To: design team
Subject: kick-off, powered hand rehabilitation glove with a table-top drive unit

Our customer supplies therapy systems to clinics and will sell the glove with its own therapy computer. After a stroke, patients need each finger and the thumb moved separately, opening and closing, for long sessions. We plan 150 systems a year. It is a mid-priced product: cost matters, after safety.

**Hand**
- Start with the smallest left glove: 85 mm across the knuckles, and 34, 44, 41 and 22 mm from knuckle to middle joint, index to little finger. Larger gloves must run on the same drive unit.
- Full fist: 90, 100 and 70 degrees at knuckle, middle and last joint; thumb 55 and 80.
- 0.35 N m at each digit's middle joint, both ways. Full opening or closing within 10 s.
- Hold the wrist against 1 N m.
- Glove and brace together: 0.25 kg at most, without their connection to the unit.

**Drive unit**
- At least 0.9 m of connection between hand and unit.
- At most 600 x 230 mm on the table and 170 mm high, over controls and plugs. Whole system under 7 kg.
- 12 V from the customer's medical adapter (5.5 x 2.5 mm barrel plug), 24 W at most. USB type B to the computer.

**Duty**
- Half-hour sessions without pauses, four each working day. The drives last two years; parts that wear sooner must be replaceable.

**Safety**
- IEC 60601-1, indoor clinic use.
- An emergency stop cuts motor power without software.
- No digit closes past the therapist's setting, even if the electronics fail.
- Without power, a therapist frees the hand in seconds, without tools.

We are a small medical equipment maker with machining, sheet metal, laser cutting, printing, a sewing room and assembly. Outside suppliers mould, cast, extrude, forge, plate, and build circuit boards.

**Design reasoning**

**What each digit asks of its line**

Anything that runs along the back of a finger passes about 13.7 mm from the middle joint's axis, and 10.8 mm on the thumb. So 0.35 N m needs 350 / 13.7 = 26 N at a finger and 350 / 10.8 = 32 N at the thumb, in both directions. A 72 mm stroke at 13 mm/s takes 5.5 s, so a half-hour session is about 325 strokes without rest.

**Five push-pull rods, with the motors on the table**

A suitable actuator weighs 210 g. Five on the forearm would be 1.05 kg against 0.25 kg allowed, so they go in the unit.

Air is quiet at the hand but weak in opening: full vacuum gives about 0.1 N/mm2, so 26 N needs 260 mm2, a bore of 18.2 mm before any wall, on a finger strip 18.4 mm wide. Cables only pull, so each digit needs two, one of them in the palm. One rod in a sheath along the back of the digit pushes it closed and pulls it open. That makes five lines, none of them in the palm.

**Rod, sheath and lost force**

The rod is 1.4 mm solid nickel-titanium wire. A full fist strains it by an estimated 1.8 %, at which spring steel would keep a bend. It runs in PTFE tube, 4 mm outside and 2 mm bore, about 1.05 m long.

The worst line turns through about 227 degrees. At a friction of 0.05 it passes exp(-0.05 x 3.96) = 82 %. Another half turn would leave 85 % of that and miss the torque at the force limits below, so the bundle reaches the table in one wide quarter turn. Closing also spends 6 to 8 N on bending the rod and stretching the cloth. The stems are therefore limited to 35 N in pull and 43 N in push, the thumb's to 42 and 50 N. A finger gets at least 35 x 0.82 = 29 N in pull and 43 x 0.82 - 8 = 27 N in push, or 0.37 N m. The thumb gets 42 x 0.82 = 34 N and at least 50 x 0.82 - 8 = 33 N, or 0.36 N m.

**Keeping a thin rod straight in the unit**

With a stem parked, up to 161 mm lies between coupler and slider. A bare rod there (EI 11,300 N mm2) buckles at 17 N even with both ends held. It therefore runs in a 2 x 0.25 mm stainless push tube, which slides in a guide tube. The longest open span is 116 mm, where the push tube alone carries 76 N with pinned ends, against 50 N.

**Fingertip, hand and wrist**

The rod ends in a 3.2 mm ball, which slides sideways into a nylon clip while the rod is held up, and is locked once the rod lies down. The clip is staked to a shell over the nail, so only stretch cloth goes round the digit.

At the hand, the sheath ends in a push-in fitting on a moulded socket. The thumb's push of 41 N bends the socket's 4.5 mm neck with 41 x 6.5 / 8.9 = 30 MPa, so the socket is glass-filled nylon. The load reverses at every stroke and the sharp corner at the foot adds stress, so the neck needs a radius there and a cycling test. Its foot slides into a sewn-on polyurethane pad, across the rod's force, so the snap doesn't carry it.

Hook tape holds the glove to the brace. Four blocked fingers lift its edge with about 12 N/cm2, against some 20 that it holds. A 22 x 2 mm aluminium stay holds the wrist: 1 N m gives 1000 / 14.7 = 68 MPa, well under the 160 MPa or so at which 5052-H32 yields.

**An actuator that never needs a pause**

I specify a ball-screw actuator for continuous duty: 12 V, 400 rpm gear motor, 0.07 N m at 0.45 A, 4 mm lead. With 0.9 for the screw and 0.95 for the spur gears, that is 0.07 x 2 pi / 0.004 x 0.855 = 94 N. The thumb's 50 N takes 0.27 A, so neither cycling nor a blocked finger overheats the motor. The motor lies above the barrel; in line it would add 57 mm and break the length limit.

**Two settings made by hand**

Each sheath ends in a slider, held by a clamp on the front wall. Moving it sets the start pose: 40 mm are marked, and 20 more are kept for releasing a pulled digit.

The closed end is a bent stainless plate that stops the coupler, whatever the controller does. A software limit alone would fail the brief. The plate rides on the slider, so a new start pose doesn't move the closed one. Its slot sets 30 to 110 mm from parked, though the stem itself ends at 98. The full 50 N bends the plate most beside its slot, where 7.5 mm of width is left: 50 x 11.5 / 11.3 = 51 MPa.

**The box**

All five sheaths load the front wall: 222 N, 34 mm above the middle of the floor sheet. That is 7.5 N m on a root 168 mm wide and 2 mm thick, or 67 MPa. The floor's corners see more, so they are relieved with an 8 mm radius.

The actuators lie at 28 mm pitch on an aluminium deck. The board stands on 55 mm pillars over the rods and lifts out without disturbing them.

**Stop, wiring and release**

The latching stop button breaks the motor supply itself, and the coil of a relay that doesn't restart on release. Each motor has its own current limit and fuse. A 15 ohm wire-wound resistor in series, not in the model yet, is to spare the closed limit a full stall. At the thumb's 0.27 A this leaves about 7.5 V, which still turn the motor at 7.5 / 12 x 400 = 250 rpm, or 17 mm/s. Five-core leads pass through notches in the saddle, and the stop's wires lie in a loop so that the cover can be laid beside the box. The glove has no electric wires.

The ball screws don't lock, but motor drag can still hold a digit. Two pull tabs peel the glove off the brace; the sockets then bear on nothing, and no rod can push or pull.

**Making 150 a year**

Clip, pad and socket are needed 750 times each and have undercuts and snaps, so they are moulded. Chassis, deck, stay and limit plates are laser-cut sheet, which needs no tooling. The cover is laser-cut ABS, bent hot over a form. Sliders, couplers and ferrules are turned, and clamps milled. Cloth panels are laser-cut and sewn.

**Assembly and service**

Clamps and limit plates go on the chassis before the deck; actuators, lines and board follow. Glove and brace are sewn apart. The rods are trimmed at the hand, the balls swaged on, and each line is proof-pulled to 150 N. A worn rod is changed with its push tube and ball, which are swaged on.

**Check against the brief**

- Smallest hand: drawn with 34, 43.5, 41 and 22 mm, and the cloth stretches over the missing half millimetre. The hand is drawn only about 82 mm across the knuckles, so the fit at 85 mm is to be tried.
- Torque: not shown. New sheaths give 0.37 N m at the fingers and 0.36 at the thumb if their friction is 0.05, but at 0.06 the thumb could get only (50 x 0.79 - 8) x 10.8 = 340 N mm. Each line is to be gauged; if one falls short, its force limit must rise and the parts it loads be worked out again. At a friction of 0.1 a worn sheath passes 67 %, gives less than 0.3 N m in push, and must be changed.
- Full fist: missed. On the smallest hand the middle, ring and little fingers stop at about 95, 85 and 68 % of it, where they near the brace's palm. Index and thumb reach theirs unloaded. Under load the sheaths give up to 9 mm, and every digit stops short by that. The sheaths need lengthwise fibres in their wall; a braid round them wouldn't enter the fittings. Still to be worked out are how much fibre this takes, how stiffly such a sheath bends over the wrist, and whether the fittings grip it. The hand's own palm also stops the little finger, whose 22 mm bone hardly reaches below it with the knuckle at 90 degrees, and probably the ring finger. Cutting back the 2 mm palm panel would gain little and lose the tab that closes the brace there, so the customer must settle which fist such a hand is to make, after a trial on hands.
- Time: met, 98 / 13 = 7.5 s at the longest.
- Wrist: the stay is strong enough; the give of the fabric is to be tested.
- Worn mass: estimated 0.18 kg, to be weighed.
- Connection: met, 1.05 m.
- Unit size: met in width and height, but not sure in length: about 595 x 205 x 148 mm with a limit plate drawn right out, plug, feet and button. The plug is drawn 30 mm out of the rear wall; if the customer's stands out more than 35, it must be an angled one.
- Whole mass: budgeted at 5.1 kg; a tally of the pieces is nearer 5.8. Under 7 kg either way, to be weighed.
- Power: met on paper, 1.4 A x 12 V = 17 W. Barrel and USB sockets are fitted.
- Larger gloves: slider and plate give the range; to be tried on hands.
- Drive life: two years are about 650,000 strokes. The actuator is specified for a million at 50 N; its supplier must confirm this.
- Replaceable wear parts: met. The rod may last only 10,000 to 20,000 full fists, 60 to 120 sessions of nothing else, and needs a cycling test. A snapped end could pierce the thin channel, so the controller must count each digit's strokes, keep the count without power, and at a set count block the digit, once opened, until its rod is changed. This function is still to be added. That count is set well below the shortest life in the cycling test.
- Emergency stop: met by design, to be tested.
- Closed limit: missed in a stall as modelled, without the series resistors, and still open against a blow. If both current limits failed, a motor without its resistor could stall at an estimated 285 N, more than the 200 N or so that the plate's thumb screw holds, and 285 x 11.5 / 11.3 = 290 MPa would bend the plate for good. That stall takes 0.45 x 285 / 94 = 1.36 A, so the motor's circuit has 12 / 1.36 = 8.8 ohm. With 15 ohm more, 12 / 23.8 = 0.50 A is left, even if the fuse stays closed: 94 x 0.50 / 0.45 = 104 N, or 106 MPa in the plate. A wire-wound resistor fails open, which only stops the motor. Screw and plate are to be proved at 104 N, and with a motor run into the plate at full speed, as that blow is harder than the stall and its force isn't worked out yet.
- Release without power: to be timed.
- IEC 60601-1: to be tested.
- Cost: not costed.

Two more weak spots: near a full fist only the cloth channel holds the rod down, which needs a trial on a stiff hand; and the chassis corners need a life test.

**A fist left open**

The model that follows has plain PTFE sheaths, without the fibres named under full fist. This holds up its release: without them every loaded digit stops short, and even with them the fist misses the brief. The motors' series resistors must also go into the circuit first, and the stroke count with its block into the controller. Two tests hold it up as well, as a patient could be hurt without them: the rods' cycling test, which gives the controller its stroke count, and the proof of the closed limit.

design.py (build123d, millimetres) builds the pieces and their assembly, and ends with product, the parts list, where each made piece names the folder of its shop programs. Its other words: bodies: what moves as one, the first standing still; joins: how the copies of a body hold; joints: a tree, each at 0 in the pose drawn; stops: copies that meet at the end of a range; couples: gears, screws, belts and cables; cables: drawn only; order: each copy with the way it comes from, and how far; show: about six seconds of the product at work; slings: cloth or cord fast to two bodies; bends: pressed aside as the other moves; yearly: how many are made in a year; spec: the ratings, loads, sizes and flows of such a product; drives: what moves each axis; tools: tool points with their payload. Part 1 of 3:

FILE: design.py
import math
from bisect import bisect
from collections import namedtuple
from functools import cache

from build123d import *


# ---- Wearer's left arm. ARM: X toward the elbow, Y toward the thumb, Z out of the back of the hand.
ARM = Pos(0, 0, 100) * Rot(Z=22) * Rot(X=20)
# Rows are x, y0, y1, z0, z1 and fullness (2 is an ellipse).
BRACE = ((-30, -46, 43, -24, 6, 2.4), (-10, -45, 41, -26, 9, 2.4), (15, -44, 39, -30, 13, 2.4), (40, -38, 37, -33, 16, 2.3),
         (65, -37, 31, -33, 19, 2.2), (85, -40, 23, -32, 21, 2.1), (115, -47, 19, -31, 26, 2.1), (160, -65, 9, -29, 33, 2.1),
         (215, -90, -16, -28, 38, 2.1))
THENAR = ((10, 28, 55, -35, -17, 2.3), (25, 24, 52, -35, -16, 2.4), (40, 19, 47, -34, -13, 2.3), (55, 14, 40, -29, -8, 2.2), (72, 8, 27, -20, -2, 2.2))
TIP = ((-21.5, -7.5, 7.5, -5, 6, 2.6), (-8, -8.5, 8.5, -7, 7.5, 2.6), (5, -9, 9, -8, 9, 2.4), (22, -9.5, 9.5, -8.5, 9.5, 2.1))
CUSHION = ((12, -40, 70, 0, 62, 2.8), (65, -61, 120, 0, 77, 2.8), (115, -54, 132, 0, 86, 2.7), (255, -28, 176, 0, 90, 2.6))
CUSHION_SEAM = ((86, 66), (-28, -135))  # x and angle, at its two ends

# ---- Digits. knuckle: its place in ARM; aim: spread, roll and droop; bones: knuckle to middle joint to last joint;
# bent: the first two joints' angles as posed; pad: x, angle round the hand and yaw; swivel: the socket's yaw on its pad;
# edge: how high the strip's edge lies over the knuckle; twist: of the joints' axes against the stall;
# clip: how far it is set back on the stall; dip: of the rod behind the clip; travel: of the rod, from open to a full fist;
# limit: the travel at which its limit plate is set, closed or just short of the brace's palm.
# The thumb's knuckle is held by the brace, so it has two joints.
Digit = namedtuple("Digit", "name knuckle aim bones bent pad swivel edge twist clip dip travel limit")
THUMB = Digit("Thumb", (18, 45.5, -24), (-17, -61, 0), (16, 22), (0, 14), (39, 52, -14), -6, 2, 20, 4, 17, 35, 35)
INDEX = Digit("Index", (-16, 31.5, -8), (1.5, -19, 5), (34, 22), (11, 12), (-0.5, 45, -4), -10, 4, 23, 0, 0, 70, 70)
MIDDLE = Digit("Middle", (-17.5, 12, -3.5), (5, -4, 5), (43.5, 22), (9, 10), (-1.5, 18, 5), -2, 3.5, 9, 0, 0, 73, 69)
RING = Digit("Ring", (-15.5, -8.5, -2.5), (6.5, 6, 23), (41, 22), (16, 18), (-0.5, -12, 3), -3, 8, -1, 0, 0, 73, 62)
LITTLE = Digit("Little", (-13, -30.5, -5.5), (12.5, 15, 23), (22, 22), (8, 9), (0, -41.5, 7), 2, 7, -3, 0, 0, 60, 40)
DIGITS = (THUMB, INDEX, MIDDLE, RING, LITTLE)
FINGERS = DIGITS[1:]
FINGER_FLEX = (90, 100, 70)  # the whole swing of knuckle, middle and last joint
THUMB_FLEX, THUMB_POSED = (0, 55, 80), 4
WEBS = ((INDEX, MIDDLE, (-42, 23, -1)), (MIDDLE, RING, (-37, 1, -1)), (RING, LITTLE, (-27, -22, -1)))  # where the strips part
JOINT_R = (8.3, 7.7, 6.8)  # the dummy's three finger joints
JOINT_PLAY = 0.15

# ---- Cloth
LYCRA, KNIT, PILE, LAMINATE = 0.5, 1, 1.5, 2  # thicknesses
BRACE_CUT = Pos(-9, 0, -5) * Rot(Z=2) * Rot(Y=-8)  # the plane of the front edge
STRAP_FRAME = Pos(94, -10, -5) * Rot(Z=-14) * Rot(Y=-9)  # the plane of the wrist strap's front edge
SHELL_L, STRAP_W, CUFF_W = 147, 60, 10
SHELL_FRAME, OPENING_Y, SHELL_EDGE = Pos(-6.5, 0, -5) * Rot(Z=2) * Rot(X=-23), 32.5, -24  # the thumb's opening and the shell's long edges
PALM_FRAME = SHELL_FRAME * Pos(0, 18, SHELL_EDGE) * Rot(X=5)  # the palm panel meets the shell on the thumb's side, and leaves a gap on the other
GUSSET_FRAME = BRACE_CUT * Rot(X=-25) * Pos(0, 34.5, 0)
BINDING_W = 5
WRAP = (-110, 238)  # strap and bindings go round the arm between these angles: the brace opens along the little finger's side
HAND_STRAP_X, HAND_STRAP_END, HAND_STRAP_EYE, RING_BARS, RING_WIRE = (51, 71), -54, -70, (-81, -99), 2.2  # angles round the arm; the wire's diameter
CINCH_ROOT, CINCH_HOOK = -158, (-160, -215)  # angles at which the cinch strap is sewn on and hooks on
PANEL_X, PANEL_FRAME, HOOK_X0 = (-15.5, 14), Pos(0, 0, -3) * Rot(X=-5), -11
THUMB_TAB_X, THUMB_HOOK_X0, THUMB_TAB_ROLL, THUMB_TAB_EDGE = (-14, 19), -11, -60, -12.5  # the tab goes on round the thumb's ball
PULL_W, PULL_SEWN, PULL_FREE = 15, 14, 16  # a pull tab's width, and its lengths on and behind its panel
PULL_AT, THUMB_PULL_AT, PULL_YAW = (PANEL_X[1], 74), (54, 135), -10  # x and angle round the hand
NOSE, POCKET_END, HEM_W, TIP_SEAM, TIP_LAP = 8, 14, 4, 3.8, 1.5  # from the last joint
POCKET_CUT = 0.75  # the pocket's width as cut, over its width as worn
TIP_CUT = Rot(Y=-7)  # the pocket's seam falls toward the tip
THREAD_D, BOX_STITCH, SEAM_EDGE = 0.4, 25, 1.2
WRIST_SEAM_X, STRAP_SEAM_Y = (-2, 76), 21
TAB_FRAME, TAB_W, TAB_END = STRAP_FRAME * Rot(X=92), 30, 22
LAP = 3  # of sewn seams
STRIP_HALF, STRIP_CREST = 9.2, 8.9
CHANNEL_HALF, CHANNEL_BORE, BARE_ROD = 4.5, 1.8, 9  # BARE_ROD: from the ball to the channel
THIMBLE_X, THIMBLE_W, THIMBLE_WALL, THIMBLE_R = (-12, 4), 11, 1.2, 14  # under the clip
FINGER_PAD, GRIP_W = -2, 4  # where the digit's pad ends, and the band behind it
STAY_W, STAY_T, STAY_LEGS, STAY_BEND, STAY_R = 22, 2, (30, 84), 9, 3

# ---- Clip, mount and fitting
DRAFT = 1.5
CLIP_L, CLIP_W, CLIP_H, CLIP_BASE, CLIP_HEAD, CLIP_RIB = 27, 10, 7, 1.8, 7.5, 2.8
CLIP_JAW, CLIP_STEP, CLIP_BLEND = 6, 4.8, 1.8  # the upper jaw's length, the lower jaw's height, the radius from rib to head
CLIP_TILT = 8
CLIP_SEAT = Pos(-2.5, 0, 8.1) * Rot(Y=-CLIP_TILT)
CLIP_MARK = (8.5, 2.2, 2, 0.15)  # the round mark on the head: x, y, diameter, depth
PEGS_X, PEG_D, PEG_HOLE, PEG_HEAD = (-8, 0), 2.4, 2.6, 3.8
BALL_D, PIN_X, PIN_Z = 3.2, 10, 4.1
KEYHOLE, THROAT, THROAT_RISE, SLIT = 3.4, 2.1, 35, 2.1
ROD_D = 1.4
SWAGED_BORE = ROD_D - 0.05  # the dies close each bore to this, into the rod
NEEDLE_D, NEEDLE_WALL, SWAGED_D = 2, 0.25, 1.8  # the push tube, and where it is swaged
FERRULE_D, FERRULE_BORE, FERRULE_SWAGED = 2.1, 1.45, 1.9
FERRULE_X, FERRULE_FLOOR, FERRULE_ROOT, ROD_TIP_L = (-1.4, 8), -0.3, 1.3, 9  # from the ball's centre: its ends, the bore's floor, the swage's start
PAD_L, PAD_W, PAD_T, PAD_R = 22, 19, 1, 1
BLOCK_L, BLOCK_W, BLOCK_H = 14.5, 11, 4.2
STITCH_D, STITCH_EDGE, STITCHES = 0.5, 2, (10, 9)
NECK_D = 4.5
FOOT_D, FOOT_T, FOOT_PLAY, NECK_THROAT = 8, 1.5, 0.2, 4.1
SOCKET_D, SOCKET_NOSE_D, SOCKET_X, SOCKET_Z, SOCKET_TILT, SOCKET_EXIT = 8.5, 7.8, (-10, 3), 9, 3, 1.8
FITTING_THREAD, FITTING_STUD = 5, 3.5  # M5 x 0.8
SOCKET_STRAIGHT = 6
M5_DRILL, SOCKET_TAP, SOCKET_CORED = 4.2, 5, 6.5
FITTING_STEPS = ((7.4, 3.5), (8.6, 10.5), (7.6, 12))  # diameter, and where it ends
COLLAR_X, COLLAR_OVAL = (13, 14.4), (10.6, 8.4)
COLLAR_D, COLLAR_BARB = 5.6, (6.4, 8, 9)  # the barb's diameter, start and end
SHEATH_D, SHEATH_BORE, SHEATH_SEAT = 4, 2, 1.5
# Each sheath's way over the wrist, thumb first
ARCHES = (((76, 57, 118), (127, 23, 129), (178, -7, 120), (240, -28, 96)),
          ((60, 26, 128), (120, 7, 121), (180, -13, 103), (240, -29, 87)),
          ((64, 16, 135), (121, 9, 131), (179, -9, 112), (240, -33, 93)),
          ((72, -6, 124), (127, -7, 120), (178, -18, 107), (240, -34, 85)),
          ((74, -15, 125), (125, -7, 130), (177, -14, 118), (240, -37, 90)))

# ---- Drive unit. UNIT: X the way the rods push, Z up from the chassis's underside
UNIT_AT = (470, 870, 10)
UNIT = Pos(UNIT_AT) * Rot(Z=-90)
BOX_L, BOX_W, BOX_H = 380, 202, 98
COVER_T, COVER_R, COVER_DRAFT, COVER_RIM, COVER_CORNER = 4, 18, 3, 3, 5
SHEET, BEND_R = 2, 2
WALL_X, WALL_ROOT, WALL_GAP = 187, 84, 0.5  # outer face of the end walls; half their width at the bend
FLANGE_X, FLANGE_H = 174, 26
CORNER_RELIEF = 8  # radius between end wall and side flange, where the rods' reaction flexes the floor at every stroke
COVER_SCREWS_X, COVER_SCREW_H = (-150, 0, 150), 16
M3_CLEAR, M4_CLEAR, CLINCH_HOLE, POST4_HOLE, POST_H = 3.2, 4.5, 5.4, 7.1, 8
M3_WIDE, M4_WIDE = 3.6, 5  # holes that let a piece be lined up before its screws are tightened
FEET = [(x, y) for x in (-130, 130) for y in (-68, 68)]
FLOOR_VENTS = [(x, y) for x in range(-10, 31, 10) for y in (-35, 35)]
REAR_VENTS = [(y, 66) for y in range(-24, 25, 8)]
VENT_W, FLOOR_VENT_L, REAR_VENT_L = 3, 50, 22
LINE_PITCH = 28
LINES = [(k - 2) * LINE_PITCH for k in range(5)]
DECK_X, DECK_W, DECK_T = (-183, -19), 170, 3
DECK_WINDOW_X, DECK_WINDOW = -85, (90, 110, 10)  # its middle; length, width and corner radius
DECK_POSTS = [(x, y) for x in (-155, -51) for y in (-76, 76)]
DECK_TOP = POST_H + DECK_T
EYE_X, ANCHOR = -175, (10, 140, 20)
BAR_SCREWS_Y = (-42, 42)
SADDLE_X, SADDLE_T, SADDLE_PLAY = -31, 12, 0.2
NOTCH_W, NOTCH_H = 5, 6  # lead ways beside the actuators
CROSS_BAR_T, CROSS_BAR_W, CROSS_BAR_SCREWS_Y = 2, 14, (-78.5, 78.5)
STROKE, CLOSED, PARKED = 100, 170, 2  # PARKED: how far a stem is off its inner stop with its digit open
SHEATH_PLAY = 2  # of the rod in its sheath, from pull to push; under load the sheath also gives up to 9, and the digit stops short by that
EYE_W, EYE_H, EYE_HOLE = 9, 8, 4.2
CASE_X, CASE_W = (11, 33), 24
MOTOR_D, MOTOR_Z, GEARBOX_L, MOTOR_L, MOTOR_CAP = 22, 20, 18, 32, (20, 7)  # MOTOR_Z: over the stem's axis; the cap's diameter and length
MOTOR_END = CASE_X[1] + GEARBOX_L + MOTOR_L + MOTOR_CAP[1]
BARREL, BARREL_END, STEM_D, STEM_THREAD = 16, 166, 9, 6
AXIS_Z = DECK_TOP + ANCHOR[2] + EYE_H / 2
SADDLE_H = AXIS_Z + BARREL / 2 - DECK_TOP
COUPLER_D, COUPLER_L, COUPLER_STUD, COUPLER_BORE, COUPLER_SCREWS = 10, 18, 14, 14, (7, 13)
COUPLER_RELIEF, LOCK_NUT = (4.6, 2), (10, 3)  # diameter and width; ISO 4035 M6
COUPLER_X = LOCK_NUT[1] + COUPLER_RELIEF[1]
M3_DRILL, SET_SCREW_TAP, SET_SCREW_DRILLED = 2.5, 5, 7
OPEN_X = EYE_X + CLOSED + PARKED + COUPLER_X + COUPLER_L  # a coupler's face with its digit open
STEM_TRAVEL = {d: d.limit + SHEATH_PLAY for d in DIGITS}  # until the coupler meets its limit plate, with the slider right out
FIST_TRAVEL = {d: d.travel + SHEATH_PLAY for d in DIGITS}
LIMIT_RANGE = (30, 110)  # the least and the most of that travel that can be set
LIMIT_T, LIMIT_R, LIMIT_W, LIMIT_HOLE, LIMIT_END, LIMIT_PLAY = 3, 3, 12, 5, 7, 0.5  # LIMIT_END: beyond hole and slot; LIMIT_PLAY: in the wall
LIMIT_Z = 10  # the flat on the slider's head, on which the plate lies
PUSH_TUBE_L, PUSH_TUBE_CRIMP = 160, 14  # its tip stays inside the guide tube at every travel and every setting of the slider
GUIDE_D, GUIDE_WALL, GUIDE_L, GUIDE_LEAD_IN = 4, 0.8, 166, 0.4
GUIDE_X = OPEN_X + LIMIT_RANGE[1] + LIMIT_T + 3
SLIDER_D, SLIDER_PLAY, SLIDER_SHANK, SLIDER_HEAD_D, SLIDER_HEAD_L, SLIDER_BORE = 10, 0.06, 98, 22, 27, M5_DRILL
SLIDER_SET, SLIDER_TRAVEL = 40, 60  # the scale ends at the first; the rest is kept for letting a pulled digit go
SLIDER_KNURL, LIMIT_SCREW_X = 22, SLIDER_SHANK + 12
TICKS_X, TICK_W, TICK_DEEP = [SLIDER_SHANK - SLIDER_TRAVEL + s for s in range(5, SLIDER_SET + 1, 5)], 0.5, 0.2  # rings, read at the clamp's face
CLIP_GROOVE = (8, 1.05, 3)  # DIN 6799 8: diameter, width, distance from the end
CLAMP_L, CLAMP_Y, CLAMP_Z, CLAMP_SLIT, CLAMP_BOLTS_Z, CLAMP_TAP_Z = 32, (-7, 17), (-28, 8), 1.2, (-14, -22), -10  # the bolts' heads lie 2.5 outside the E-clip
CLAMP_SCREW_X, CLAMP_SCREW_Y = 24, 11
SPACER_D, SPACER_BORE, SPACER_L = 8, 4.3, 20  # lifts every other thumb screw, so that each head has 16 of room all round
SLIDER_X = WALL_X + CLAMP_L + SLIDER_TRAVEL - SLIDER_SHANK
SLIDER_HOLE = 11
LEAD_IN = 0.5
BOARD_AT, BOARD_L, BOARD_W, BOARD_T = (84, -86), 100, 160, 1.6  # Eurocard
BOARD_HOLES = ((5, 4), (15, 72), (27, 155), (50, 5), (91, 155), (91, 44))
PILLAR_H, PILLAR_FLATS, PILLAR_TAP = 55, 5.5, 10  # the board stands over the rods and limit plates, and lifts out with them in place
BOARD_Z = SHEET + PILLAR_H
LEAD_SOCKETS = [(7, y - LINE_PITCH / 2 - BOARD_AT[1]) for y in LINES]  # JST XH, 5 pins
STOP_SOCKET, POWER_SOCKET, XH_PITCH = (19, 151), (7, 153), 2.5  # JST XH, 4 pins; JST VH, 2 pins
USB_Y, USB_SIZE = 12, (16, 12, 11)  # USB type B
USB_AT = (BOARD_AT[1] + USB_Y, BOARD_Z + BOARD_T + USB_SIZE[2] / 2)
USB_LUGS, POWER_PINS = (2.3, 10.3, 12), (1.7, 0.35, 3.96)  # hole, how far behind the socket's face or middle, pitch
POWER_BOSS, POWER_BOSS_HOLE = (-3.75, -3.48), 1.45  # JST B2P-VH-FB-B: its locating boss, from the header's middle
USB_GAP, BEZEL_D, BEZEL_T, BEZEL_PLAY = 5, 31, 1, 0.7  # IEC 60601-1: 4 of creepage from the computer's ground to the chassis
INLET_AT, SWITCH_AT, STOP_X = (66, 77), (38, 70), -40
INLET_HOLE, SWITCH_CUT, STOP_HOLE, STOP_DISC = (12.3, 11.3), (13, 19.4), 22.3, (60, 0.5)
ADAPTER, ADAPTER_AT = (120, 52, 32), (-65, 150)
# The bundle's way over the table
BUNDLE_START, BUNDLE_WAY, BUNDLE_R, BUNDLE_Y = (290, -42, 68), (10, -1, -5), 3.5, (130, 250)  # BUNDLE_Y: its straight run on the table
SLEEVE_D, SLEEVE_WALL = 12, 0.5


# ---------------------------------------------------------------- sculpted surfaces
def at(frame, x=0, y=0, z=0):
    return (frame * Pos(x, y, z)).position


def way(frame, x=0, y=0, z=0):
    return (at(frame, x, y, z) - frame.position).normalized()


def steps(a, b, count):
    return [a + (b - a) * k / count for k in range(count + 1)]


def ease(x, a, b):
    t = min(max((x - a) / (b - a), 0), 1)
    return t * t * (3 - 2 * t)


def mix(a, b, t):
    return a + (b - a) * t


@cache
def station(rows, x):
    """The row at x, on smooth curves through the rows."""
    k = min(max(bisect([r[0] for r in rows], x) - 1, 0), len(rows) - 2)
    before, a, b, after = rows[max(k - 1, 0)], rows[k], rows[k + 1], rows[min(k + 2, len(rows) - 1)]
    h = b[0] - a[0]
    t = (x - a[0]) / h
    return tuple((1 + 2 * t) * (1 - t) ** 2 * a[i] + t * t * (3 - 2 * t) * b[i]
                 + h * t * (1 - t) * ((1 - t) * (b[i] - before[i]) / (b[0] - before[0]) - t * (after[i] - a[i]) / (after[0] - a[0])) for i in range(1, len(a)))


def ring(rows, x, angle):
    """A point of the section at x; the angle runs from the top toward +Y."""
    y0, y1, z0, z1, n = station(rows, x)
    s, c = math.sin(math.radians(angle)), math.cos(math.radians(angle))
    r = (abs(s) ** n + abs(c) ** n) ** (-1 / n)
    return mix(y0, y1, (1 + r * s) / 2), mix(z0, z1, (1 + r * c) / 2)


def lifted(surface, of, x, u, off):
    """The point that lies off above a surface, within the section at x."""
    (y, z), (ya, za), (yb, zb) = surface(of, x, u), surface(of, x, u - 0.5), surface(of, x, u + 0.5)
    (yc, zc), (yd, zd) = surface(of, x - 0.5, u), surface(of, x + 0.5, u)
    run = math.hypot(yb - ya, zb - za)
    ny, nz = (za - zb) / run, (yb - ya) / run
    off *= math.hypot(1, (yd - yc) * ny + (zd - zc) * nz)
    return x, y + off * ny, z + off * nz


def sections(rows, off, x0, x1, frame=Location(), nose=0, tail=0, step=9):
    """Closed sections of a body, off outside its rows, in the given frame; nose and tail are the depths of domed ends."""
    dome = [(1 - math.cos(math.radians(a)), math.sin(math.radians(a))) for a in range(6, 90, 12)]
    a, b = x0 + nose, x1 - tail
    spots = [(x0 - off + (nose + off) * t, f, a) for t, f in dome if nose]
    spots += [(x, 1, x) for x in steps(a, b, max(round((b - a) / step), 2))]
    spots += [(x1 + off - (tail + off) * t, f, b) for t, f in dome[::-1] if tail]
    faces, back = [], frame.inverse()
    for x, f, _ in spots:
        y0, y1, z0, z1, _ = station(rows, x)
        points = [lifted(ring, rows, x, u, off) for u in range(-177, 183, 12)]
        points = [at(back, x, mix((y0 + y1) / 2, y, f), mix((z0 + z1) / 2, z, f)) for _, y, z in points]
        faces.append(Face(Wire([Edge.make_spline(points, periodic=True, parameters=list(range(len(points) + 1)))])))
    return faces


def height(rows, off, frame, x, y):
    """How high the body of these rows, off larger, stands over the point x, y of a frame inside it."""
    start, up, low, high = tuple(at(frame, x, y)), tuple(way(frame, z=1)), 0, 50
    for _ in range(16):
        mid = (low + high) / 2
        px, py, pz = (s + mid * u for s, u in zip(start, up))
        y0, y1, z0, z1, n = station(rows, round(px, 2))
        inside = abs((2 * py - y0 - y1) / (y1 - y0 + 2 * off)) ** n + abs((2 * pz - z0 - z1) / (z1 - z0 + 2 * off)) ** n < 1
        low, high = (mid, high) if inside else (low, mid)
    return low


def block(xs, ys, zs):
    return Solid.make_box(xs[1] - xs[0], ys[1] - ys[0], zs[1] - zs[0], Plane((xs[0], ys[0], zs[0])))


# ---------------------------------------------------------------- skeleton
def bones(d):
    """The frames of a digit's three bones in ARM, each at its joint; -X points to the tip."""
    first = Pos(d.knuckle) * Rot(Z=d.aim[0]) * Rot(X=d.aim[1]) * Rot(Y=-d.aim[2])
    second = first * Pos(-d.bones[0], 0, 0) * Rot(Y=-d.bent[1])
    return first, second, second * Pos(-d.bones[1], 0, 0)


def hinges(d):
    """The same frames, turned so that Y is each joint's axis."""
    return [frame * Rot(X=d.twist) for frame in bones(d)]


def backing(d):
    """The body under a digit's pad, and how far off it the glove's inside lies."""
    return (THENAR, KNIT) if d is THUMB else (BRACE, PILE + KNIT)


def surface_seat(rows, x, angle, off):
    """A frame that lies off above a body, with Z out of it."""
    here, behind, beside = (Vector(lifted(ring, rows, x + dx, angle + du, off)) for dx, du in ((0, 0), (1, 0), (0, 0.2)))
    up = (behind - here).cross(beside - here).normalized()
    return Plane(here, Vector(1, 0, 0) - up * up.X, up).location


def pad_seat(d):
    x, angle, yaw = d.pad
    rows, off = backing(d)
    return surface_seat(rows, x, angle, off + KNIT - 0.3) * Rot(Z=yaw)


def socket_seat(d):
    return pad_seat(d) * Pos(0, 0, SOCKET_Z) * Rot(Z=d.swivel) * Rot(Y=-SOCKET_TILT)


def fitting_seat(d):
    return socket_seat(d) * Pos(SOCKET_X[1], 0, 0)


def clip_seat(d):
    return bones(d)[2] * CLIP_SEAT * Pos(d.clip, 0, 0)


def pin_seat(d):
    return clip_seat(d) * Pos(PIN_X, 0, PIN_Z) * Rot(Y=CLIP_TILT + d.dip)


# ---------------------------------------------------------------- cloth
# Panels are laser-cut flat and sewn; tapes, bindings and webbing are bought by the metre. All are drawn as worn.
# The glove is nylon-elastane knit that stretches 200 % along the digits, sewn with stretch stitches; the brace is loop-faced laminate.
# rows and span: the form; under: how far the cloth's inside lies off the rows; frame, trim and wrap (two angles): its edges.
Cloth = namedtuple("Cloth", "rows span under thick frame trim nose step wrap", defaults=(0, 9, None))
ALL = (-150, 150)
THUMB_TAB_FRAME = pad_seat(THUMB) * Rot(X=THUMB_TAB_ROLL)
PULL_TRIM = ((-PULL_SEWN, PULL_FREE), (-PULL_W / 2, PULL_W / 2), (-8, 8))
CLOTHS = {
    "Brace shell": Cloth(BRACE, (-24, 165), -LAMINATE, LAMINATE, SHELL_FRAME, ((0, SHELL_L), (-150, OPENING_Y), (SHELL_EDGE, 150))),
    "Palm panel": Cloth(BRACE, (-24, 165), -LAMINATE, LAMINATE, PALM_FRAME, ((0, SHELL_L), ALL, (-150, 0))),
    "Thumb gusset": Cloth(THENAR, (14, 72), -KNIT, KNIT, GUSSET_FRAME * Pos(0, -KNIT, 0) * Rot(X=-9), ((32, 150), (0, 150), ALL), 0, 5),
    "Front binding": Cloth(BRACE, (-24, 12), 0, PILE, BRACE_CUT, ((0, BINDING_W), ALL, ALL), wrap=WRAP),
    "Rear binding": Cloth(BRACE, (130, 192), -KNIT, LAMINATE, STRAP_FRAME, ((STRAP_W, STRAP_W + CUFF_W), ALL, ALL), wrap=WRAP),
    "Loop band": Cloth(BRACE, (-24, 40), 0, PILE, BRACE_CUT, ((BINDING_W, 27), ALL, (-6, 150))),
    "Wrist panel": Cloth(BRACE, (10, 160), 0, KNIT, Pos(24, -34, 0) * Rot(Z=35), ((-4, 92), (-58, 0), (-14, 150))),
    "Wrist strap": Cloth(BRACE, (70, 184), 0, LAMINATE, STRAP_FRAME, ((0, STRAP_W), ALL, ALL), wrap=WRAP),
    "Strap tab": Cloth(BRACE, (90, 184), LAMINATE, KNIT, TAB_FRAME, ((STRAP_W - TAB_W, STRAP_W), (-150, TAB_END), ALL), wrap=(-215, -20)),
    "Palm tab": Cloth(BRACE, (-24, 40), 0, KNIT, BRACE_CUT, ((BINDING_W + 2, 27), (-150, 0), (-150, -6)), wrap=(-170, -80)),
    "Cinch hook tape": Cloth(BRACE, (40, 90), 0, KNIT, Location(), (HAND_STRAP_X, ALL, ALL), wrap=CINCH_HOOK[::-1]),
    "Hook tape": Cloth(BRACE, (-24, 24), PILE, KNIT, PANEL_FRAME, ((HOOK_X0, PANEL_X[1]), ALL, (0, 150))),
    "Back panel": Cloth(BRACE, (-24, 24), PILE + KNIT, KNIT, PANEL_FRAME, (PANEL_X, ALL, (0, 150))),
    "Thumb tab": Cloth(THENAR, (14, 72), KNIT, KNIT, THUMB_TAB_FRAME, (THUMB_TAB_X, ALL, (THUMB_TAB_EDGE, 150)), 0, 5),
    "Thumb hook tape": Cloth(THENAR, (14, 72), 0, KNIT, THUMB_TAB_FRAME, ((THUMB_HOOK_X0, THUMB_TAB_X[1]), ALL, (THUMB_TAB_EDGE, 150)), 0, 5),
    "Pull tab": Cloth(BRACE, (-24, 40), PILE + 2 * KNIT, KNIT, surface_seat(BRACE, *PULL_AT, PILE + 2 * KNIT) * Rot(Z=PULL_YAW), PULL_TRIM),
    "Thumb pull tab": Cloth(THENAR, (14, 76), 2 * KNIT, KNIT, surface_seat(THENAR, *THUMB_PULL_AT, 2 * KNIT), PULL_TRIM, 0, 5),
    "Tip cover": Cloth(TIP, (TIP[0][0], 20), -LYCRA, LYCRA, TIP_CUT, ((-150, POCKET_END), ALL, (TIP_SEAM - TIP_LAP, 150)), NOSE, 2.5),
    "Tip pocket": Cloth(TIP, (TIP[0][0], 20), 0, KNIT, TIP_CUT, ((-150, POCKET_END), ALL, (-150, TIP_SEAM)), NOSE, 2.5),
    "Grip band": Cloth(TIP, (-12, 12), -LYCRA - KNIT, KNIT, Location(), ((FINGER_PAD, FINGER_PAD + GRIP_W), ALL, (-150, TIP_SEAM))),
    "Pocket hem": Cloth(TIP, (10, 24), -LYCRA, PILE, TIP_CUT, ((POCKET_END, POCKET_END + HEM_W), ALL, (-150, TIP_SEAM))),
}


def last_sections(c, off):
    return sections(c.rows, off, *c.span, c.frame, nose=c.nose, step=c.step)


def through(points):
    return Edge.make_spline([Vector(p) for p in points], parameters=list(range(len(points))))


def band(outer, inner):
    """The section of a cloth between two open curves."""
    ends = [Edge.make_line(outer[0] @ 0, inner[0] @ 0), Edge.make_line(outer[-1] @ 1, inner[-1] @ 1)]
    return Face(Wire([*outer, ends[1], *inner[::-1], ends[0]]))


def wrap_curve(c, x, off):
    back = c.frame.inverse()
    return [through([at(back, *lifted(ring, c.rows, x, u, off)) for u in steps(*c.wrap, round((c.wrap[1] - c.wrap[0]) / 10))])]


def worn_cloth(name):
    c = CLOTHS[name]
    with BuildPart() as cloth:
        if c.wrap:
            loft([band(wrap_curve(c, x, c.under + c.thick), wrap_curve(c, x, c.under)) for x in steps(*c.span, round((c.span[1] - c.span[0]) / c.step))])
        else:
            loft(last_sections(c, c.under + c.thick))
            loft(last_sections(c, c.under), mode=Mode.SUBTRACT)
        add(block(*c.trim), mode=Mode.INTERSECT)
    return cloth.part


def fold_curve(x, bar, ends, off):
    """Webbing that runs along the brace from one end to a bar of the ring, round it, and back over itself to the other end."""
    bed = lambda u: KNIT + KNIT * ease(u, WRAP[1] - 360, WRAP[0] + 10)  # it steps up onto the wrist panel
    lower = [lifted(ring, BRACE, x, u, bed(u) - off) for u in steps(ends[0], bar, 12)]
    upper = [lifted(ring, BRACE, x, u, bed(u) + mix(RING_WIRE, 0.15, ease(abs(u - bar), 0, 18)) + off) for u in steps(bar, ends[1], 24)]
    nose = mix(Vector(lower[-1]), Vector(upper[0]), 0.5) + (Vector(lower[-1]) - Vector(lower[-2])).normalized() * (RING_WIRE / 2 + off)
    return [through(lower), Edge.make_three_point_arc(lower[-1], nose, upper[0]), through(upper)]


def shut(curve):
    return Face(Wire([*curve, Edge.make_line(curve[-1] @ 1, curve[0] @ 0)]))


def ring_bar(x, angle):
    return Vector(lifted(ring, BRACE, x, angle, 2 * KNIT + RING_WIRE / 2))


def ring_seat():
    (a, b), (c, d) = ([ring_bar(x, angle) for x in HAND_STRAP_X] for angle in RING_BARS)
    along = b + d - a - c
    return Plane((a + b + c + d) / 4, along, along.cross(a + b - c - d)).location


def make_strap_ring():
    x0, x1 = HAND_STRAP_X
    with BuildSketch() as way_round:
        RectangleRounded(x1 - x0 + 2.5 * RING_WIRE, round((ring_bar(x0, RING_BARS[0]) - ring_bar(x0, RING_BARS[1])).length), RING_WIRE)
    path = way_round.wire()
    with BuildPart() as loop:
        with BuildSketch(Plane(path @ 0, z_dir=path % 0)):
            Circle(RING_WIRE / 2)
        sweep(path=path)
    return loop.part


def make_brace_shell():  # the thumb goes through its opening
    return worn_cloth("Brace shell")


def make_palm_panel():  # carries the stay, and folds open on its seam; palm tab, cinch strap and strap tab draw the gap shut
    return worn_cloth("Palm panel")


def make_front_binding():  # loop velour, like the band behind it
    return worn_cloth("Front binding")


def make_rear_binding():
    return worn_cloth("Rear binding")


def make_thumb_gusset():  # loop velour, sewn to the shell along the palm and round its rear end
    return worn_cloth("Thumb gusset")


def make_loop_band():
    return worn_cloth("Loop band")


def make_wrist_panel():  # its rear end lies under the wrist strap
    return worn_cloth("Wrist panel")


def make_wrist_strap():
    return worn_cloth("Wrist strap")


def make_strap_tab():  # box-stitched to one end of the wrist strap; it crosses the opening and hooks onto the other end
    return worn_cloth("Strap tab")


def make_hand_strap():  # folded round the ring and sewn shut
    (x0, x1), bar = HAND_STRAP_X, RING_BARS[0]
    with BuildPart() as strap:
        loft([shut(fold_curve(x, bar, (HAND_STRAP_END,) * 2, KNIT)) for x in (x0, x1)])
        loft([shut(fold_curve(x, bar, (HAND_STRAP_EYE,) * 2, 0.2)) for x in (x0 - 0.1, x1 + 0.1)], mode=Mode.SUBTRACT)
    return strap.part


def make_cinch_strap():  # sewn to the palm panel, drawn through the ring and hooked down again
    with BuildPart() as strap:
        loft([band(*(fold_curve(x, RING_BARS[1], (CINCH_ROOT, CINCH_HOOK[1]), off) for off in (KNIT, 0))) for x in HAND_STRAP_X])
    return strap.part


def make_cinch_hook_tape():
    return worn_cloth("Cinch hook tape")


def make_palm_tab():
    return worn_cloth("Palm tab")


def make_hook_tape():  # mushroom heads, which hold about 20 N/cm2: four blocked fingers lift its edge with 12
    return worn_cloth("Hook tape")


def make_back_panel():  # its finger strips are shaped one by one and lap-sewn to it
    return worn_cloth("Back panel")


def make_thumb_tab():
    return worn_cloth("Thumb tab")


def make_thumb_hook_tape():  # 13 cm2 on three sides of the thumb's ball: the full push lifts its edge with 7 N/cm2
    return worn_cloth("Thumb hook tape")


def make_pull_tab():  # a grip for peeling the glove off the brace, which frees the fingers under pull or push
    return worn_cloth("Pull tab")


def make_thumb_pull_tab():  # the same for the thumb
    return worn_cloth("Thumb pull tab")


def peg_holes():
    return [TIP_CUT.inverse() * CLIP_SEAT * Pos(x + d.clip, 0, 0) for x in PEGS_X for d in (INDEX, THUMB)]


def make_tip_cover():  # it stretches to each digit, and has peg holes for both places of the clip
    cloth = worn_cloth("Tip cover")
    with BuildPart() as cover:
        add(cloth)
        with Locations(peg_holes()):
            Cylinder(PEG_HOLE / 2, 4, mode=Mode.SUBTRACT)
    return cover.part


def make_tip_pocket():  # cut narrower than it is worn, so that it grips the digit
    return worn_cloth("Tip pocket")


def make_grip_band():  # caught in both side seams, it stretches over the digit's pad and draws into the crease behind it
    return worn_cloth("Grip band")


def make_pocket_hem():
    return worn_cloth("Pocket hem")


# ---------------------------------------------------------------- finger strips and rod channels, in the frame of the first bone
Strip = namedtuple("Strip", "front root rear crest sides mouth end")


@cache
def strip_plan(d):
    """Where a strip leaves the panel and parts from its neighbours, and where its channel begins and ends."""
    first = bones(d)[0]
    (rows, off), panel = backing(d), CLOTHS["Thumb tab" if d is THUMB else "Back panel"]
    on_panel = panel.frame.inverse() * first
    root = (panel.trim[0][0] - at(on_panel, z=12).X) / way(on_panel, x=1).X
    sides = []
    for sign in (-1, 1):
        webs = [at(first.inverse(), *web) for far, near, web in WEBS if d is (near if sign > 0 else far)]
        half = abs(webs[0].Y) + 0.3 if webs else STRIP_HALF + (d is not THUMB)
        edge = max(height(rows, off, first, root, sign * half), 1)
        sides.append((half, edge, *((webs[0].X, max(webs[0].Z, 1)) if webs else (root - 10, 2))))
    socket = first.inverse() * socket_seat(d)
    mouth_x, sag = (root - 2 * LAP, 1.2) if d is THUMB else (root - 0.2, 0)  # the mouth lies on the socket's axis; the thumb's pulls its rod down a little
    mouth = at(socket, (mouth_x - socket.position.X) / way(socket, x=1).X, 0, -sag)
    end = at(first.inverse() * pin_seat(d), BARE_ROD)
    return Strip(at(first.inverse() * bones(d)[2], POCKET_END - LAP - 1, 0, STRIP_CREST).X, root, root + LAP, [height(rows, off, first, root + dx, 0) for dx in (0, LAP)], sides, mouth, end)


def droop(d, x):
    """How far the finger has dropped at x, beyond its middle joint."""
    past = -d.bones[0] - x
    return math.tan(math.radians(d.bent[1])) * (max(past, 0) if abs(past) > 5 else (past + 5) ** 2 / 20)


def crest(d, x):
    p = strip_plan(d)
    root = mix(*p.crest, max(x - p.root, -LAP) / LAP)
    return mix(root, STRIP_CREST, ease(x, p.root + 2, -d.bones[0] - 2)) - droop(d, x + 1)


@cache
def strip_face(d, x, u):
    """The strip's outside: an arch from edge to edge (u = -100 to 100), flat at the panel and round on the finger."""
    p = strip_plan(d)
    top, edges = crest(d, x), []
    for half, edge, web_x, web_z in p.sides:
        to_web, free = min(max((p.root - x) / (p.root - web_x), 0), 1), ease(x, web_x + 2, web_x - 8)
        drop = mix(p.crest[0] - edge, top - web_z, to_web)
        edges.append((mix(half, STRIP_HALF, free), mix(drop, top + droop(d, x), free), mix(mix(45, 65, to_web), 90, free)))
    half, drop, arc = edges[u > 0]
    lean = (edges[0][1] - edges[1][1]) / (edges[0][0] + edges[1][0]) * 0.7
    angle, arc = math.radians(arc * u / 100), math.radians(arc)
    y = half * math.sin(angle) / math.sin(arc)
    return y, top + lean * y - (drop + lean * math.copysign(half, u)) * (1 - math.cos(angle)) / (1 - math.cos(arc))


@cache
def strip_frame(d):
    """The plane of a strip's cut edges."""
    p = strip_plan(d)
    rise = d.edge - (TIP_SEAM - droop(d, p.front))
    return Pos(p.root, 0, d.edge) * Rot(Y=-math.degrees(math.atan2(rise, p.root - p.front)))


def strip_curve(d, x, off):
    back = strip_frame(d).inverse()
    points = [at(back, *lifted(strip_face, d, x, u, off)) for u in range(-140, 141, 20)]
    return [through(points)]


def strip_stations(d):
    p = strip_plan(d)
    return steps(p.front - 3, p.rear + 2, round((p.rear - p.front) / 2.5))


def finger_strip(d):
    p = strip_plan(d)
    with BuildPart() as strip:
        loft([band(strip_curve(d, x, 0), strip_curve(d, x, -KNIT)) for x in strip_stations(d)])
        add(block((p.front - p.root, p.rear - p.root), (-p.sides[0][0] - 0.2, p.sides[1][0] + 0.2), (0, 50)), mode=Mode.INTERSECT)
    return strip.part


def rod_way(d, x):
    """The rod's place in its channel, which runs from in front of the socket down to the clip."""
    mouth, end = strip_plan(d)[-2:]
    slope = math.tan(math.radians(d.bent[1] - d.dip))
    t = (x - end.X) / (mouth.X - end.X)
    return Vector(x, mouth.Y * t, mix(end.Z + (x - end.X) * slope, mix(end.Z + 3 * slope, mouth.Z, t), ease(x, end.X, end.X + 12)))


@cache
def channel_frame(d):
    mouth, end = strip_plan(d)[-2:]
    return Pos(end.X, 0, 0) * Rot(Z=math.degrees(math.atan2(mouth.Y, mouth.X - end.X)))


def channel_curve(d, x, off):
    """A pleat over the rod, with a sewing flange on the strip at each side. It stretches to let the rod's ball through."""
    def on_strip(y):
        low, high = -100, 100
        for _ in range(14):
            low, high = ((low + high) / 2, high) if strip_face(d, x, (low + high) / 2)[0] < y else (low, (low + high) / 2)
        return at(back, x, y, strip_face(d, x, low)[1] + off)

    back, rod, r = channel_frame(d).inverse(), rod_way(d, x), CHANNEL_BORE / 2 + off
    foot = r - 0.3 * off + 0.2 * (rod.Z - crest(d, x))
    sides = []
    for s in (-1, 1):
        rim, corner, top = on_strip(rod.Y + s * (CHANNEL_HALF + 1)), on_strip(rod.Y + s * foot), at(back, x, rod.Y + s * r * 0.98, rod.Z + r * 0.2)
        sides.append([rim, corner + (rim - corner).normalized() * (1.3 - 0.7 * off), corner, corner + (top - corner).normalized() * (1.3 - 0.7 * off), top][::-s])
    left, right = ([Edge.make_line(*p[:2]), Edge.make_bezier(*p[1:4]), Edge.make_line(*p[3:])] for p in sides)
    return [*left, Edge.make_three_point_arc(sides[0][-1], at(back, x, rod.Y, rod.Z + r), sides[1][0]), *right]

def channel_stations(d):
    mouth, end = strip_plan(d)[-2:]
    return steps(end.X - 1.5, mouth.X + 1.5, round((mouth.X - end.X) / 3))


def rod_channel(d):
    length = at(channel_frame(d).inverse(), *strip_plan(d).mouth).X
    with BuildPart() as channel:
        loft([band(channel_curve(d, x, LYCRA), channel_curve(d, x, 0)) for x in channel_stations(d)])
        add(block((0, length), (-CHANNEL_HALF, CHANNEL_HALF), (0, 50)), mode=Mode.INTERSECT)
    return channel.part


def make_thumb_strip():
    return finger_strip(THUMB)


def make_index_strip():
    return finger_strip(INDEX)


def make_middle_strip():
    return finger_strip(MIDDLE)


def make_ring_strip():
    return finger_strip(RING)


def make_little_strip():
    return finger_strip(LITTLE)


def make_thumb_channel():
    return rod_channel(THUMB)


def make_index_channel():
    return rod_channel(INDEX)


def make_middle_channel():
    return rod_channel(MIDDLE)


def make_ring_channel():
    return rod_channel(RING)


def make_little_channel():
    return rod_channel(LITTLE)


# ---------------------------------------------------------------- hard parts of the glove
NAIL_Z = -LYCRA - THIMBLE_WALL  # the thimble's underside, from the clip's base


def make_thimble():  # a shell over the nail, open below, so that only stretch cloth goes round the digit
    x0, x1 = THIMBLE_X
    with BuildPart() as thimble:
        with BuildSketch(Plane.YZ.offset(x0 - 1)), Locations((0, -LYCRA - THIMBLE_R)):
            Circle(THIMBLE_R)
            Circle(THIMBLE_R - THIMBLE_WALL, mode=Mode.SUBTRACT)
        extrude(amount=x1 - x0 + 2)
        with BuildSketch(), Locations(((x0 + x1) / 2, 0)):
            RectangleRounded(x1 - x0, THIMBLE_W, 4.5)
        extrude(amount=-THIMBLE_R, mode=Mode.INTERSECT)
        underside = thimble.faces().sort_by(SortBy.AREA)[-2:].sort_by(Axis.Z)[0]
        fillet(underside.edges(), 0.5)
        with Locations([(x, 0, NAIL_Z) for x in PEGS_X]):
            Cylinder(PEG_HOLE / 2, -NAIL_Z, align=UP, mode=Mode.SUBTRACT)
            Cone(PEG_HEAD / 2, PEG_D / 2, (PEG_HEAD - PEG_D) / 2, align=UP, mode=Mode.SUBTRACT)
            Cylinder(PEG_HEAD / 2, 1, align=DOWN, mode=Mode.SUBTRACT)
    return thimble.part


def keyhole_profile():
    """The ball's seat. It slides in from the side with its rod raised into the throat, and is locked once the rod lies down.
    In use the rod rises about 16 degrees at most, with the digit open."""
    with BuildSketch(Plane.XZ) as profile, Locations((PIN_X, PIN_Z)):
        Circle(KEYHOLE / 2)
        Rectangle(CLIP_HEAD, THROAT, rotation=THROAT_RISE, align=(Align.MIN, Align.CENTER))
    return profile.sketch


@cache
def clip_blank():
    rear, lean = CLIP_L / 2, math.tan(math.radians(DRAFT))
    front = rear - CLIP_HEAD - 0.15  # of the head
    with BuildPart() as head:
        for z in (0.3, CLIP_H):
            with BuildSketch(Plane.XY.offset(z)), Locations((front + CLIP_JAW / 2, 0)):
                RectangleRounded(CLIP_JAW - 2 * lean * z, CLIP_W - 0.3 - 2 * lean * z, 2 - lean * z)
        loft(ruled=True)
        fillet(head.edges().group_by(Axis.Z)[-1], 0.7)
        for z in (0.3, CLIP_STEP):  # the lower jaw stands out behind the upper
            with BuildSketch(Plane.XY.offset(z)) as jaw:
                with Locations((front + CLIP_HEAD - lean * z, 0)):
                    Rectangle(CLIP_HEAD - CLIP_JAW / 2, CLIP_W - 0.3 - 2 * lean * z, align=(Align.MAX, Align.CENTER))
                fillet(jaw.vertices().group_by(Axis.X)[-1], 2 - lean * z)
        loft(ruled=True)
        for z in (0.5, CLIP_H - 1.1):  # the rib blends into the head
            with BuildSketch(Plane.XY.offset(z)):
                with Locations((front + 1, 0)):
                    Rectangle(CLIP_BLEND + 0.5, CLIP_RIB + 2 * CLIP_BLEND - 1, align=(Align.MAX, Align.CENTER))
                with Locations((front + 0.1 - CLIP_BLEND, 0)), GridLocations(0, CLIP_RIB + 2 * CLIP_BLEND - 0.5, 1, 2):
                    Circle(CLIP_BLEND + lean * z, mode=Mode.SUBTRACT)
        loft(ruled=True)
    with BuildPart() as clip:
        with BuildSketch() as plan:
            Rectangle(CLIP_L, CLIP_W)
            fillet(plan.vertices().group_by(Axis.X)[0], CLIP_W / 2 - 0.3)
            fillet(plan.vertices().group_by(Axis.X)[-1], 1.6)
        extrude(amount=CLIP_BASE, taper=DRAFT)
        fillet(clip.edges().group_by(Axis.Z)[-1], 0.8)
        add(head.part)
        for x, foot, top, blend in ((1.6 - rear, 1.1, 1.7, 0.2), (3 - rear, 1.7, 2.4, 0.3), (rear - CLIP_HEAD + 1.2, 1.7, CLIP_H - 0.05, 0.9)):  # the rib climbs from the nose to the head
            with BuildSketch(Plane.YZ.offset(x)) as rib:
                side = ((CLIP_RIB / 2 + blend + 0.1, 0.5), (CLIP_RIB / 2 + blend + 0.1, foot), (CLIP_RIB / 2, foot), (CLIP_RIB / 2 - 2 * lean * (top - foot), top))
                Polygon(*side, *((-y, z) for y, z in side[::-1]), align=None)
                fillet(rib.vertices().filter_by(lambda v: abs(v.X) < CLIP_RIB / 2 + 0.01), blend)
        loft(ruled=True)
        for z, ahead in ((CLIP_BASE - 0.1, 1.6), (CLIP_BASE + 0.5, 0.5), (CLIP_BASE + 2, -0.2)):  # the head blends into the base
            with BuildSketch(Plane.XY.offset(z)), Locations((front - ahead, 0)):
                RectangleRounded(4, CLIP_W - 2, 1.4, align=(Align.MIN, Align.CENTER))
        loft()
        with BuildSketch(), Locations((PIN_X + 2, 0)):  # the rod swings down through the lower jaw
            Rectangle(6, SLIT + 0.2)
        extrude(amount=CLIP_STEP, taper=1, mode=Mode.SUBTRACT)
        with Locations((*CLIP_MARK[:2], CLIP_H)):
            Hole(CLIP_MARK[2] / 2, CLIP_MARK[3])
    return clip.part


def make_clip(staked=True):
    """Two pegs pass the cloth and are staked in the thimble. The rear one takes the rod's prying: 72 N, 16 MPa at the full push. They are"""
    blank, keyhole, sunk = clip_blank(), keyhole_profile(), (PEG_HEAD - PEG_D) / 2
    with BuildPart() as clip:
        add(blank)
        extrude(keyhole, amount=CLIP_W, both=True, mode=Mode.SUBTRACT)
        with Locations([(x, 0, NAIL_Z) for x in PEGS_X]):
            Cylinder(PEG_D / 2, -NAIL_Z, align=UP)
            if staked:
                Cone(PEG_HEAD / 2, PEG_D / 2, sunk, align=UP)
            else:
                Cylinder(PEG_D / 2, sunk * ((PEG_HEAD / PEG_D) ** 2 + PEG_HEAD / PEG_D - 2) / 3, align=DOWN)
    return clip.part


def tube(d, wall, length):
    with BuildPart() as cut:
        with BuildSketch(Plane.YZ):
            Circle(d / 2)
            Circle(d / 2 - wall, mode=Mode.SUBTRACT)
        extrude(amount=length)
    return cut.part


NEEDLE_BORE = NEEDLE_D - 2 * NEEDLE_WALL
BALL_NECK = math.sqrt(BALL_D ** 2 - FERRULE_D ** 2) / 2
BALL_FLAT = math.sqrt(BALL_D ** 2 / 4 - FERRULE_X[0] ** 2)


def unswaged(d, bore, swaged):
    """A swage's length before it is made, over that after."""
    return (swaged ** 2 - SWAGED_BORE ** 2) / (d ** 2 - bore ** 2)


def make_ferrule(crimped=True):
    """A ball with a shank, which slips through the channel when the glove is changed.
    The rod pushes on the floor of its blind bore. The swage takes 23 % off the shank's section, and holds about 400 N of pull."""
    (front, rear), root, r, bore = FERRULE_X, FERRULE_ROOT, FERRULE_D / 2, FERRULE_BORE / 2
    if crimped:
        shank = ((root, r), (root, FERRULE_SWAGED / 2), (rear, FERRULE_SWAGED / 2), (rear, SWAGED_BORE / 2), (root, SWAGED_BORE / 2), (root, bore))
    else:
        shank = [(mix(root, rear, unswaged(FERRULE_D, FERRULE_BORE, FERRULE_SWAGED)), y) for y in (r, bore)]
    with BuildPart() as ferrule:
        with BuildSketch():
            with BuildLine():
                ThreePointArc((front, BALL_FLAT), (0, BALL_D / 2), (BALL_NECK, r))
                Polyline((BALL_NECK, r), *shank, (FERRULE_FLOOR, bore), (FERRULE_FLOOR, 0), (front, 0), (front, BALL_FLAT))
            make_face()
        revolve(axis=Axis.X)
    return ferrule.part


# The rod is one solid superelastic wire, EI = 11,300 N mm2. Over the ring finger it bears 43 N of push with no help from the cloth, and gets 37.
# A full fist strains it by 1.8 %, so it is a wear part. Its ends are stripped of oxide for the swages, and each line is proof-pulled to 150 N.
def rod_end(length):
    with BuildPart() as end:
        with BuildSketch(Plane.YZ):
            Circle(ROD_D / 2)
        extrude(amount=length)
    return end.part


def make_rod():
    return rod_end(PUSH_TUBE_L + 2)


def make_rod_tip():
    return rod_end(ROD_TIP_L)


def stitch_holes():
    xs, ys = (steps(STITCH_EDGE - size / 2, size / 2 - STITCH_EDGE, n - 1) for size, n in zip((PAD_L, PAD_W), STITCHES))
    return [(x, y) for x in xs for y in ys if x in (xs[0], xs[-1]) or y in (ys[0], ys[-1])]


def foot_way_profile(length):
    """The undercut slot that the socket's foot slides along, from the thumb's side"""
    with BuildSketch(Plane.XY.offset(PAD_T)) as profile:
        Circle((FOOT_D + FOOT_PLAY) / 2)
        Rectangle(FOOT_D + FOOT_PLAY, length, align=(Align.CENTER, Align.MIN))
    return profile.sketch


def make_mount_pad():  # 60 Shore D; the rod's force acts across the slot, so the catch doesn't carry it, and a pinch of 25 N opens it
    foot_way = foot_way_profile(BLOCK_W)
    with BuildPart() as pad:
        with BuildSketch():
            RectangleRounded(PAD_L, PAD_W, PAD_R)
        extrude(amount=PAD_T, taper=2 * DRAFT)
        with BuildSketch(Plane.XY.offset(PAD_T)):
            RectangleRounded(BLOCK_L, BLOCK_W, 2)
        extrude(amount=BLOCK_H - PAD_T, taper=8)
        fillet(pad.edges().group_by(Axis.Z)[-1], 1)
        with BuildSketch(), Locations(stitch_holes()):
            Circle(STITCH_D / 2)
        extrude(amount=PAD_T, mode=Mode.SUBTRACT)
        extrude(foot_way, amount=FOOT_T + FOOT_PLAY, mode=Mode.SUBTRACT)
        with BuildSketch(Plane.XY.offset(PAD_T)):  # the neck snaps through a throat into its seat
            Circle((NECK_D + FOOT_PLAY) / 2)
            side = ((NECK_THROAT / 2, 0), (NECK_THROAT / 2, NECK_D / 2), (FOOT_D / 2 - 0.8, BLOCK_W / 2))
            Polygon(*side, *((-x, y) for x, y in side[::-1]), align=None)
        extrude(amount=BLOCK_H, mode=Mode.SUBTRACT)
    return pad.part


def socket_bore_profile():
    """The thread's core, and the funnel that leads the rod to its exit"""
    front, rear = SOCKET_X
    with BuildSketch() as profile:
        Polygon((front, 0), (rear, 0), (rear, M5_DRILL / 2), (rear - SOCKET_CORED, M5_DRILL / 2), (front + 1.5, SOCKET_EXIT / 2), (front, SOCKET_EXIT / 2), align=None)
    return profile.sketch


@cache
def socket_blank():
    with BuildPart() as socket:
        with BuildSketch() as barrel:
            Polygon((SOCKET_X[0], 0), (SOCKET_X[1], 0), (SOCKET_X[1], SOCKET_D / 2), (SOCKET_X[1] - SOCKET_STRAIGHT, SOCKET_D / 2), (SOCKET_X[0], SOCKET_NOSE_D / 2), align=None)
            fillet(barrel.vertices().group_by(Axis.X)[0].sort_by(Axis.Y)[-1], 1)
        revolve(axis=Axis.X)
        for d, high in ((NECK_D, SOCKET_Z - PAD_T), (FOOT_D, FOOT_T)):
            with BuildSketch(Plane(Rot(Y=SOCKET_TILT)).offset(PAD_T - SOCKET_Z)):
                Circle(d / 2)
            extrude(amount=high)
    return socket.part


def make_socket():
    blank, bore = socket_blank(), socket_bore_profile()
    with BuildPart() as socket:
        add(blank)
        revolve(bore, Axis.X, mode=Mode.SUBTRACT)
        with Locations(Plane.YZ.offset(SOCKET_X[1])):
            Hole(FITTING_THREAD / 2, SOCKET_TAP)  # M5 x 0.8, tapped in the nylon: the fitting goes in once
    return socket.part


def make_fitting():
    (neck, a), (body, b), (rim, c) = ((d / 2, x) for d, x in FITTING_STEPS)
    barb, start, end = COLLAR_BARB
    with BuildPart() as fitting:
        with BuildSketch():
            Polygon((-FITTING_STUD, SHEATH_BORE / 2), (SHEATH_SEAT, SHEATH_BORE / 2), (SHEATH_SEAT, SHEATH_D / 2), (start, SHEATH_D / 2),
                    (start, barb / 2), (end, barb / 2), (end, COLLAR_D / 2), (c, COLLAR_D / 2), (c, rim - 0.3), (c - 0.3, rim),
                    (b + 0.4, rim), (b + 0.2, rim - 0.3), (b, rim - 0.3), (b, body - 0.3), (b - 0.3, body), (a + 0.4, body), (a, body - 0.4), (a, neck), (0, neck),
                    (0, FITTING_THREAD / 2), (0.4 - FITTING_STUD, FITTING_THREAD / 2), (-FITTING_STUD, FITTING_THREAD / 2 - 0.4), align=None)
        revolve(axis=Axis.X)
    return fitting.part


def make_release_collar():
    with BuildPart() as collar:
        with BuildSketch(Plane.YZ.offset(COLLAR_X[0])):
            SlotOverall(*COLLAR_OVAL)
        extrude(amount=COLLAR_X[1] - COLLAR_X[0])
        fillet(collar.edges().filter_by(Plane.YZ), 0.4)
        for d, end in ((COLLAR_D, COLLAR_X[0]), (COLLAR_BARB[0], COLLAR_BARB[2])):
            with BuildSketch(Plane.YZ.offset(COLLAR_BARB[1])):
                Circle(d / 2)
            extrude(amount=end - COLLAR_BARB[1])
        Cylinder(SHEATH_D / 2 + 0.1, 4 * COLLAR_X[1], rotation=(0, 90, 0), mode=Mode.SUBTRACT)
    return collar.part


def capsule(r0, r1, length, frame=Location()):
    """A ball at the origin and a shank toward -X."""
    with BuildPart(mode=Mode.PRIVATE) as bone:
        with BuildSketch(Plane(frame * Rot(X=-90))):
            with BuildLine():
                RadiusArc((0, r0), (r0, 0), r0)
                Polyline((r0, 0), (-length, 0), (-length, r1), (0, r0))
            make_face()
        revolve(axis=Axis(frame.position, way(frame, x=1)))
    return bone.part


def joint_room(r, frame, flex, half=0):
    """The room that the next bone sweeps as it bends."""
    with BuildPart(mode=Mode.PRIVATE) as room:
        with BuildSketch(Plane(frame * Rot(X=90))):
            Circle(r)
            for angle in (-15, flex / 2, flex):
                Rectangle(5 * r, 2 * r - 0.02, rotation=angle, align=(Align.MAX, Align.CENTER))
        extrude(amount=half or r, both=True)
    return room.part


def phalanx(length, r0, r1, flex, flesh, twist=0):
    bone, room = capsule(r0, r1, length - 2), joint_room(r1 + JOINT_PLAY, Pos(-length, 0, 0) * Rot(X=twist), flex, 2 * r0)
    with BuildPart() as piece:
        for x, half, high in flesh:
            with BuildSketch(Plane.YZ.offset(x)), Locations((-0.8, -1.8)):
                Ellipse(half, high)
        loft()
        add(bone)
        add(room, mode=Mode.SUBTRACT)
    return piece.part


def make_first_phalanx(d):
    flesh = ((-3, 6, 5), (-d.bones[0] / 2, 9.2 if d is MIDDLE else 9.8, 7.3), (4 - d.bones[0], 8, 6))
    return phalanx(d.bones[0], *JOINT_R[:2], FINGER_FLEX[1], flesh, d.twist)


def make_middle_phalanx():
    return phalanx(INDEX.bones[1], *JOINT_R[1:], THUMB_FLEX[2], ((5.5, 8, 3), (0, 8.8, 5.3), (-5, 7, 4.5)))


def make_last_phalanx():
    root = capsule(JOINT_R[2], 3.5, 7)
    with BuildPart() as piece:
        loft(sections(TIP, -LYCRA, TIP[0][0], FINGER_PAD, nose=NOSE, step=2.5))
        add(root)
        with Locations(CLIP_SEAT * Pos(0, 0, -LYCRA - THIMBLE_R)):  # the nail
            Cylinder(THIMBLE_R - THIMBLE_WALL, 2 * CLIP_L, rotation=(0, 90, 0), mode=Mode.INTERSECT)
    return piece.part


def make_dummy_hand():
    thumb = hinges(THUMB)[1]
    first_bone = capsule(JOINT_R[1] - 0.2, JOINT_R[2], THUMB.bones[0] + 8, bones(THUMB)[0] * Pos(-THUMB.bones[0], 0, 0) * Rot(Z=176))
    with BuildPart() as thenar:
        loft(sections(THENAR, -KNIT - 0.3, 15, 64, nose=10, step=5))
        split(bisect_by=Plane(GUSSET_FRAME * Pos(0, 0.2, 0) * Rot(X=-90)))
    rooms = [joint_room(JOINT_R[0] + JOINT_PLAY, hinges(d)[0], FINGER_FLEX[0] - d.bent[0]) for d in FINGERS]
    rooms.append(joint_room(JOINT_R[1] + 0.4, thumb, THUMB_FLEX[1] - THUMB.bent[1]))
    under_stay = bent_strip((STAY_LEGS[0] + 4, STAY_LEGS[1] + 4), STAY_BEND, STAY_R, 10)
    rooms.append(extrude(STAY_SEAT * Pos(0, 0, -LYCRA) * under_stay, amount=2 * STAY_W, both=True))
    with BuildPart() as hand:
        loft(sections(BRACE, -LAMINATE, -22, BRACE[-1][0], nose=12, tail=16, step=6))
        add(thenar.part)
        add(first_bone)
        for room in rooms:
            add(room, mode=Mode.SUBTRACT)
    return hand.part.solids().sort_by(SortBy.VOLUME)[-1]


def make_cushion():
    with BuildPart() as cushion:
        loft(sections(CUSHION, 0, CUSHION[0][0], CUSHION[-1][0], nose=42, tail=40, step=13))
        loft(sections(BRACE, LAMINATE + LYCRA, -28, BRACE[-1][0], ARM.inverse(), tail=16, step=10), mode=Mode.SUBTRACT)  # the arm sinks in
    return cushion.part


# ---------------------------------------------------------------- stay and labels
STAY_SEAT = Pos(44, -1, -28) * Rot(Z=-10) * Rot(Y=-2.3) * Rot(X=180)  # under the wrist, Z away from the arm
SIZE_TAG, SIZE_TAG_SEAT = (9, 15), Pos(16.5, -3, 16.6) * Rot(Y=-8)
LABEL, LABEL_SEAT = (27, 32), Pos(165, -37, 35) * Rot(Z=-4) * Rot(X=13) * Rot(Y=-15)
CARE_LABEL = (42, 32)  # a longer leaf under it
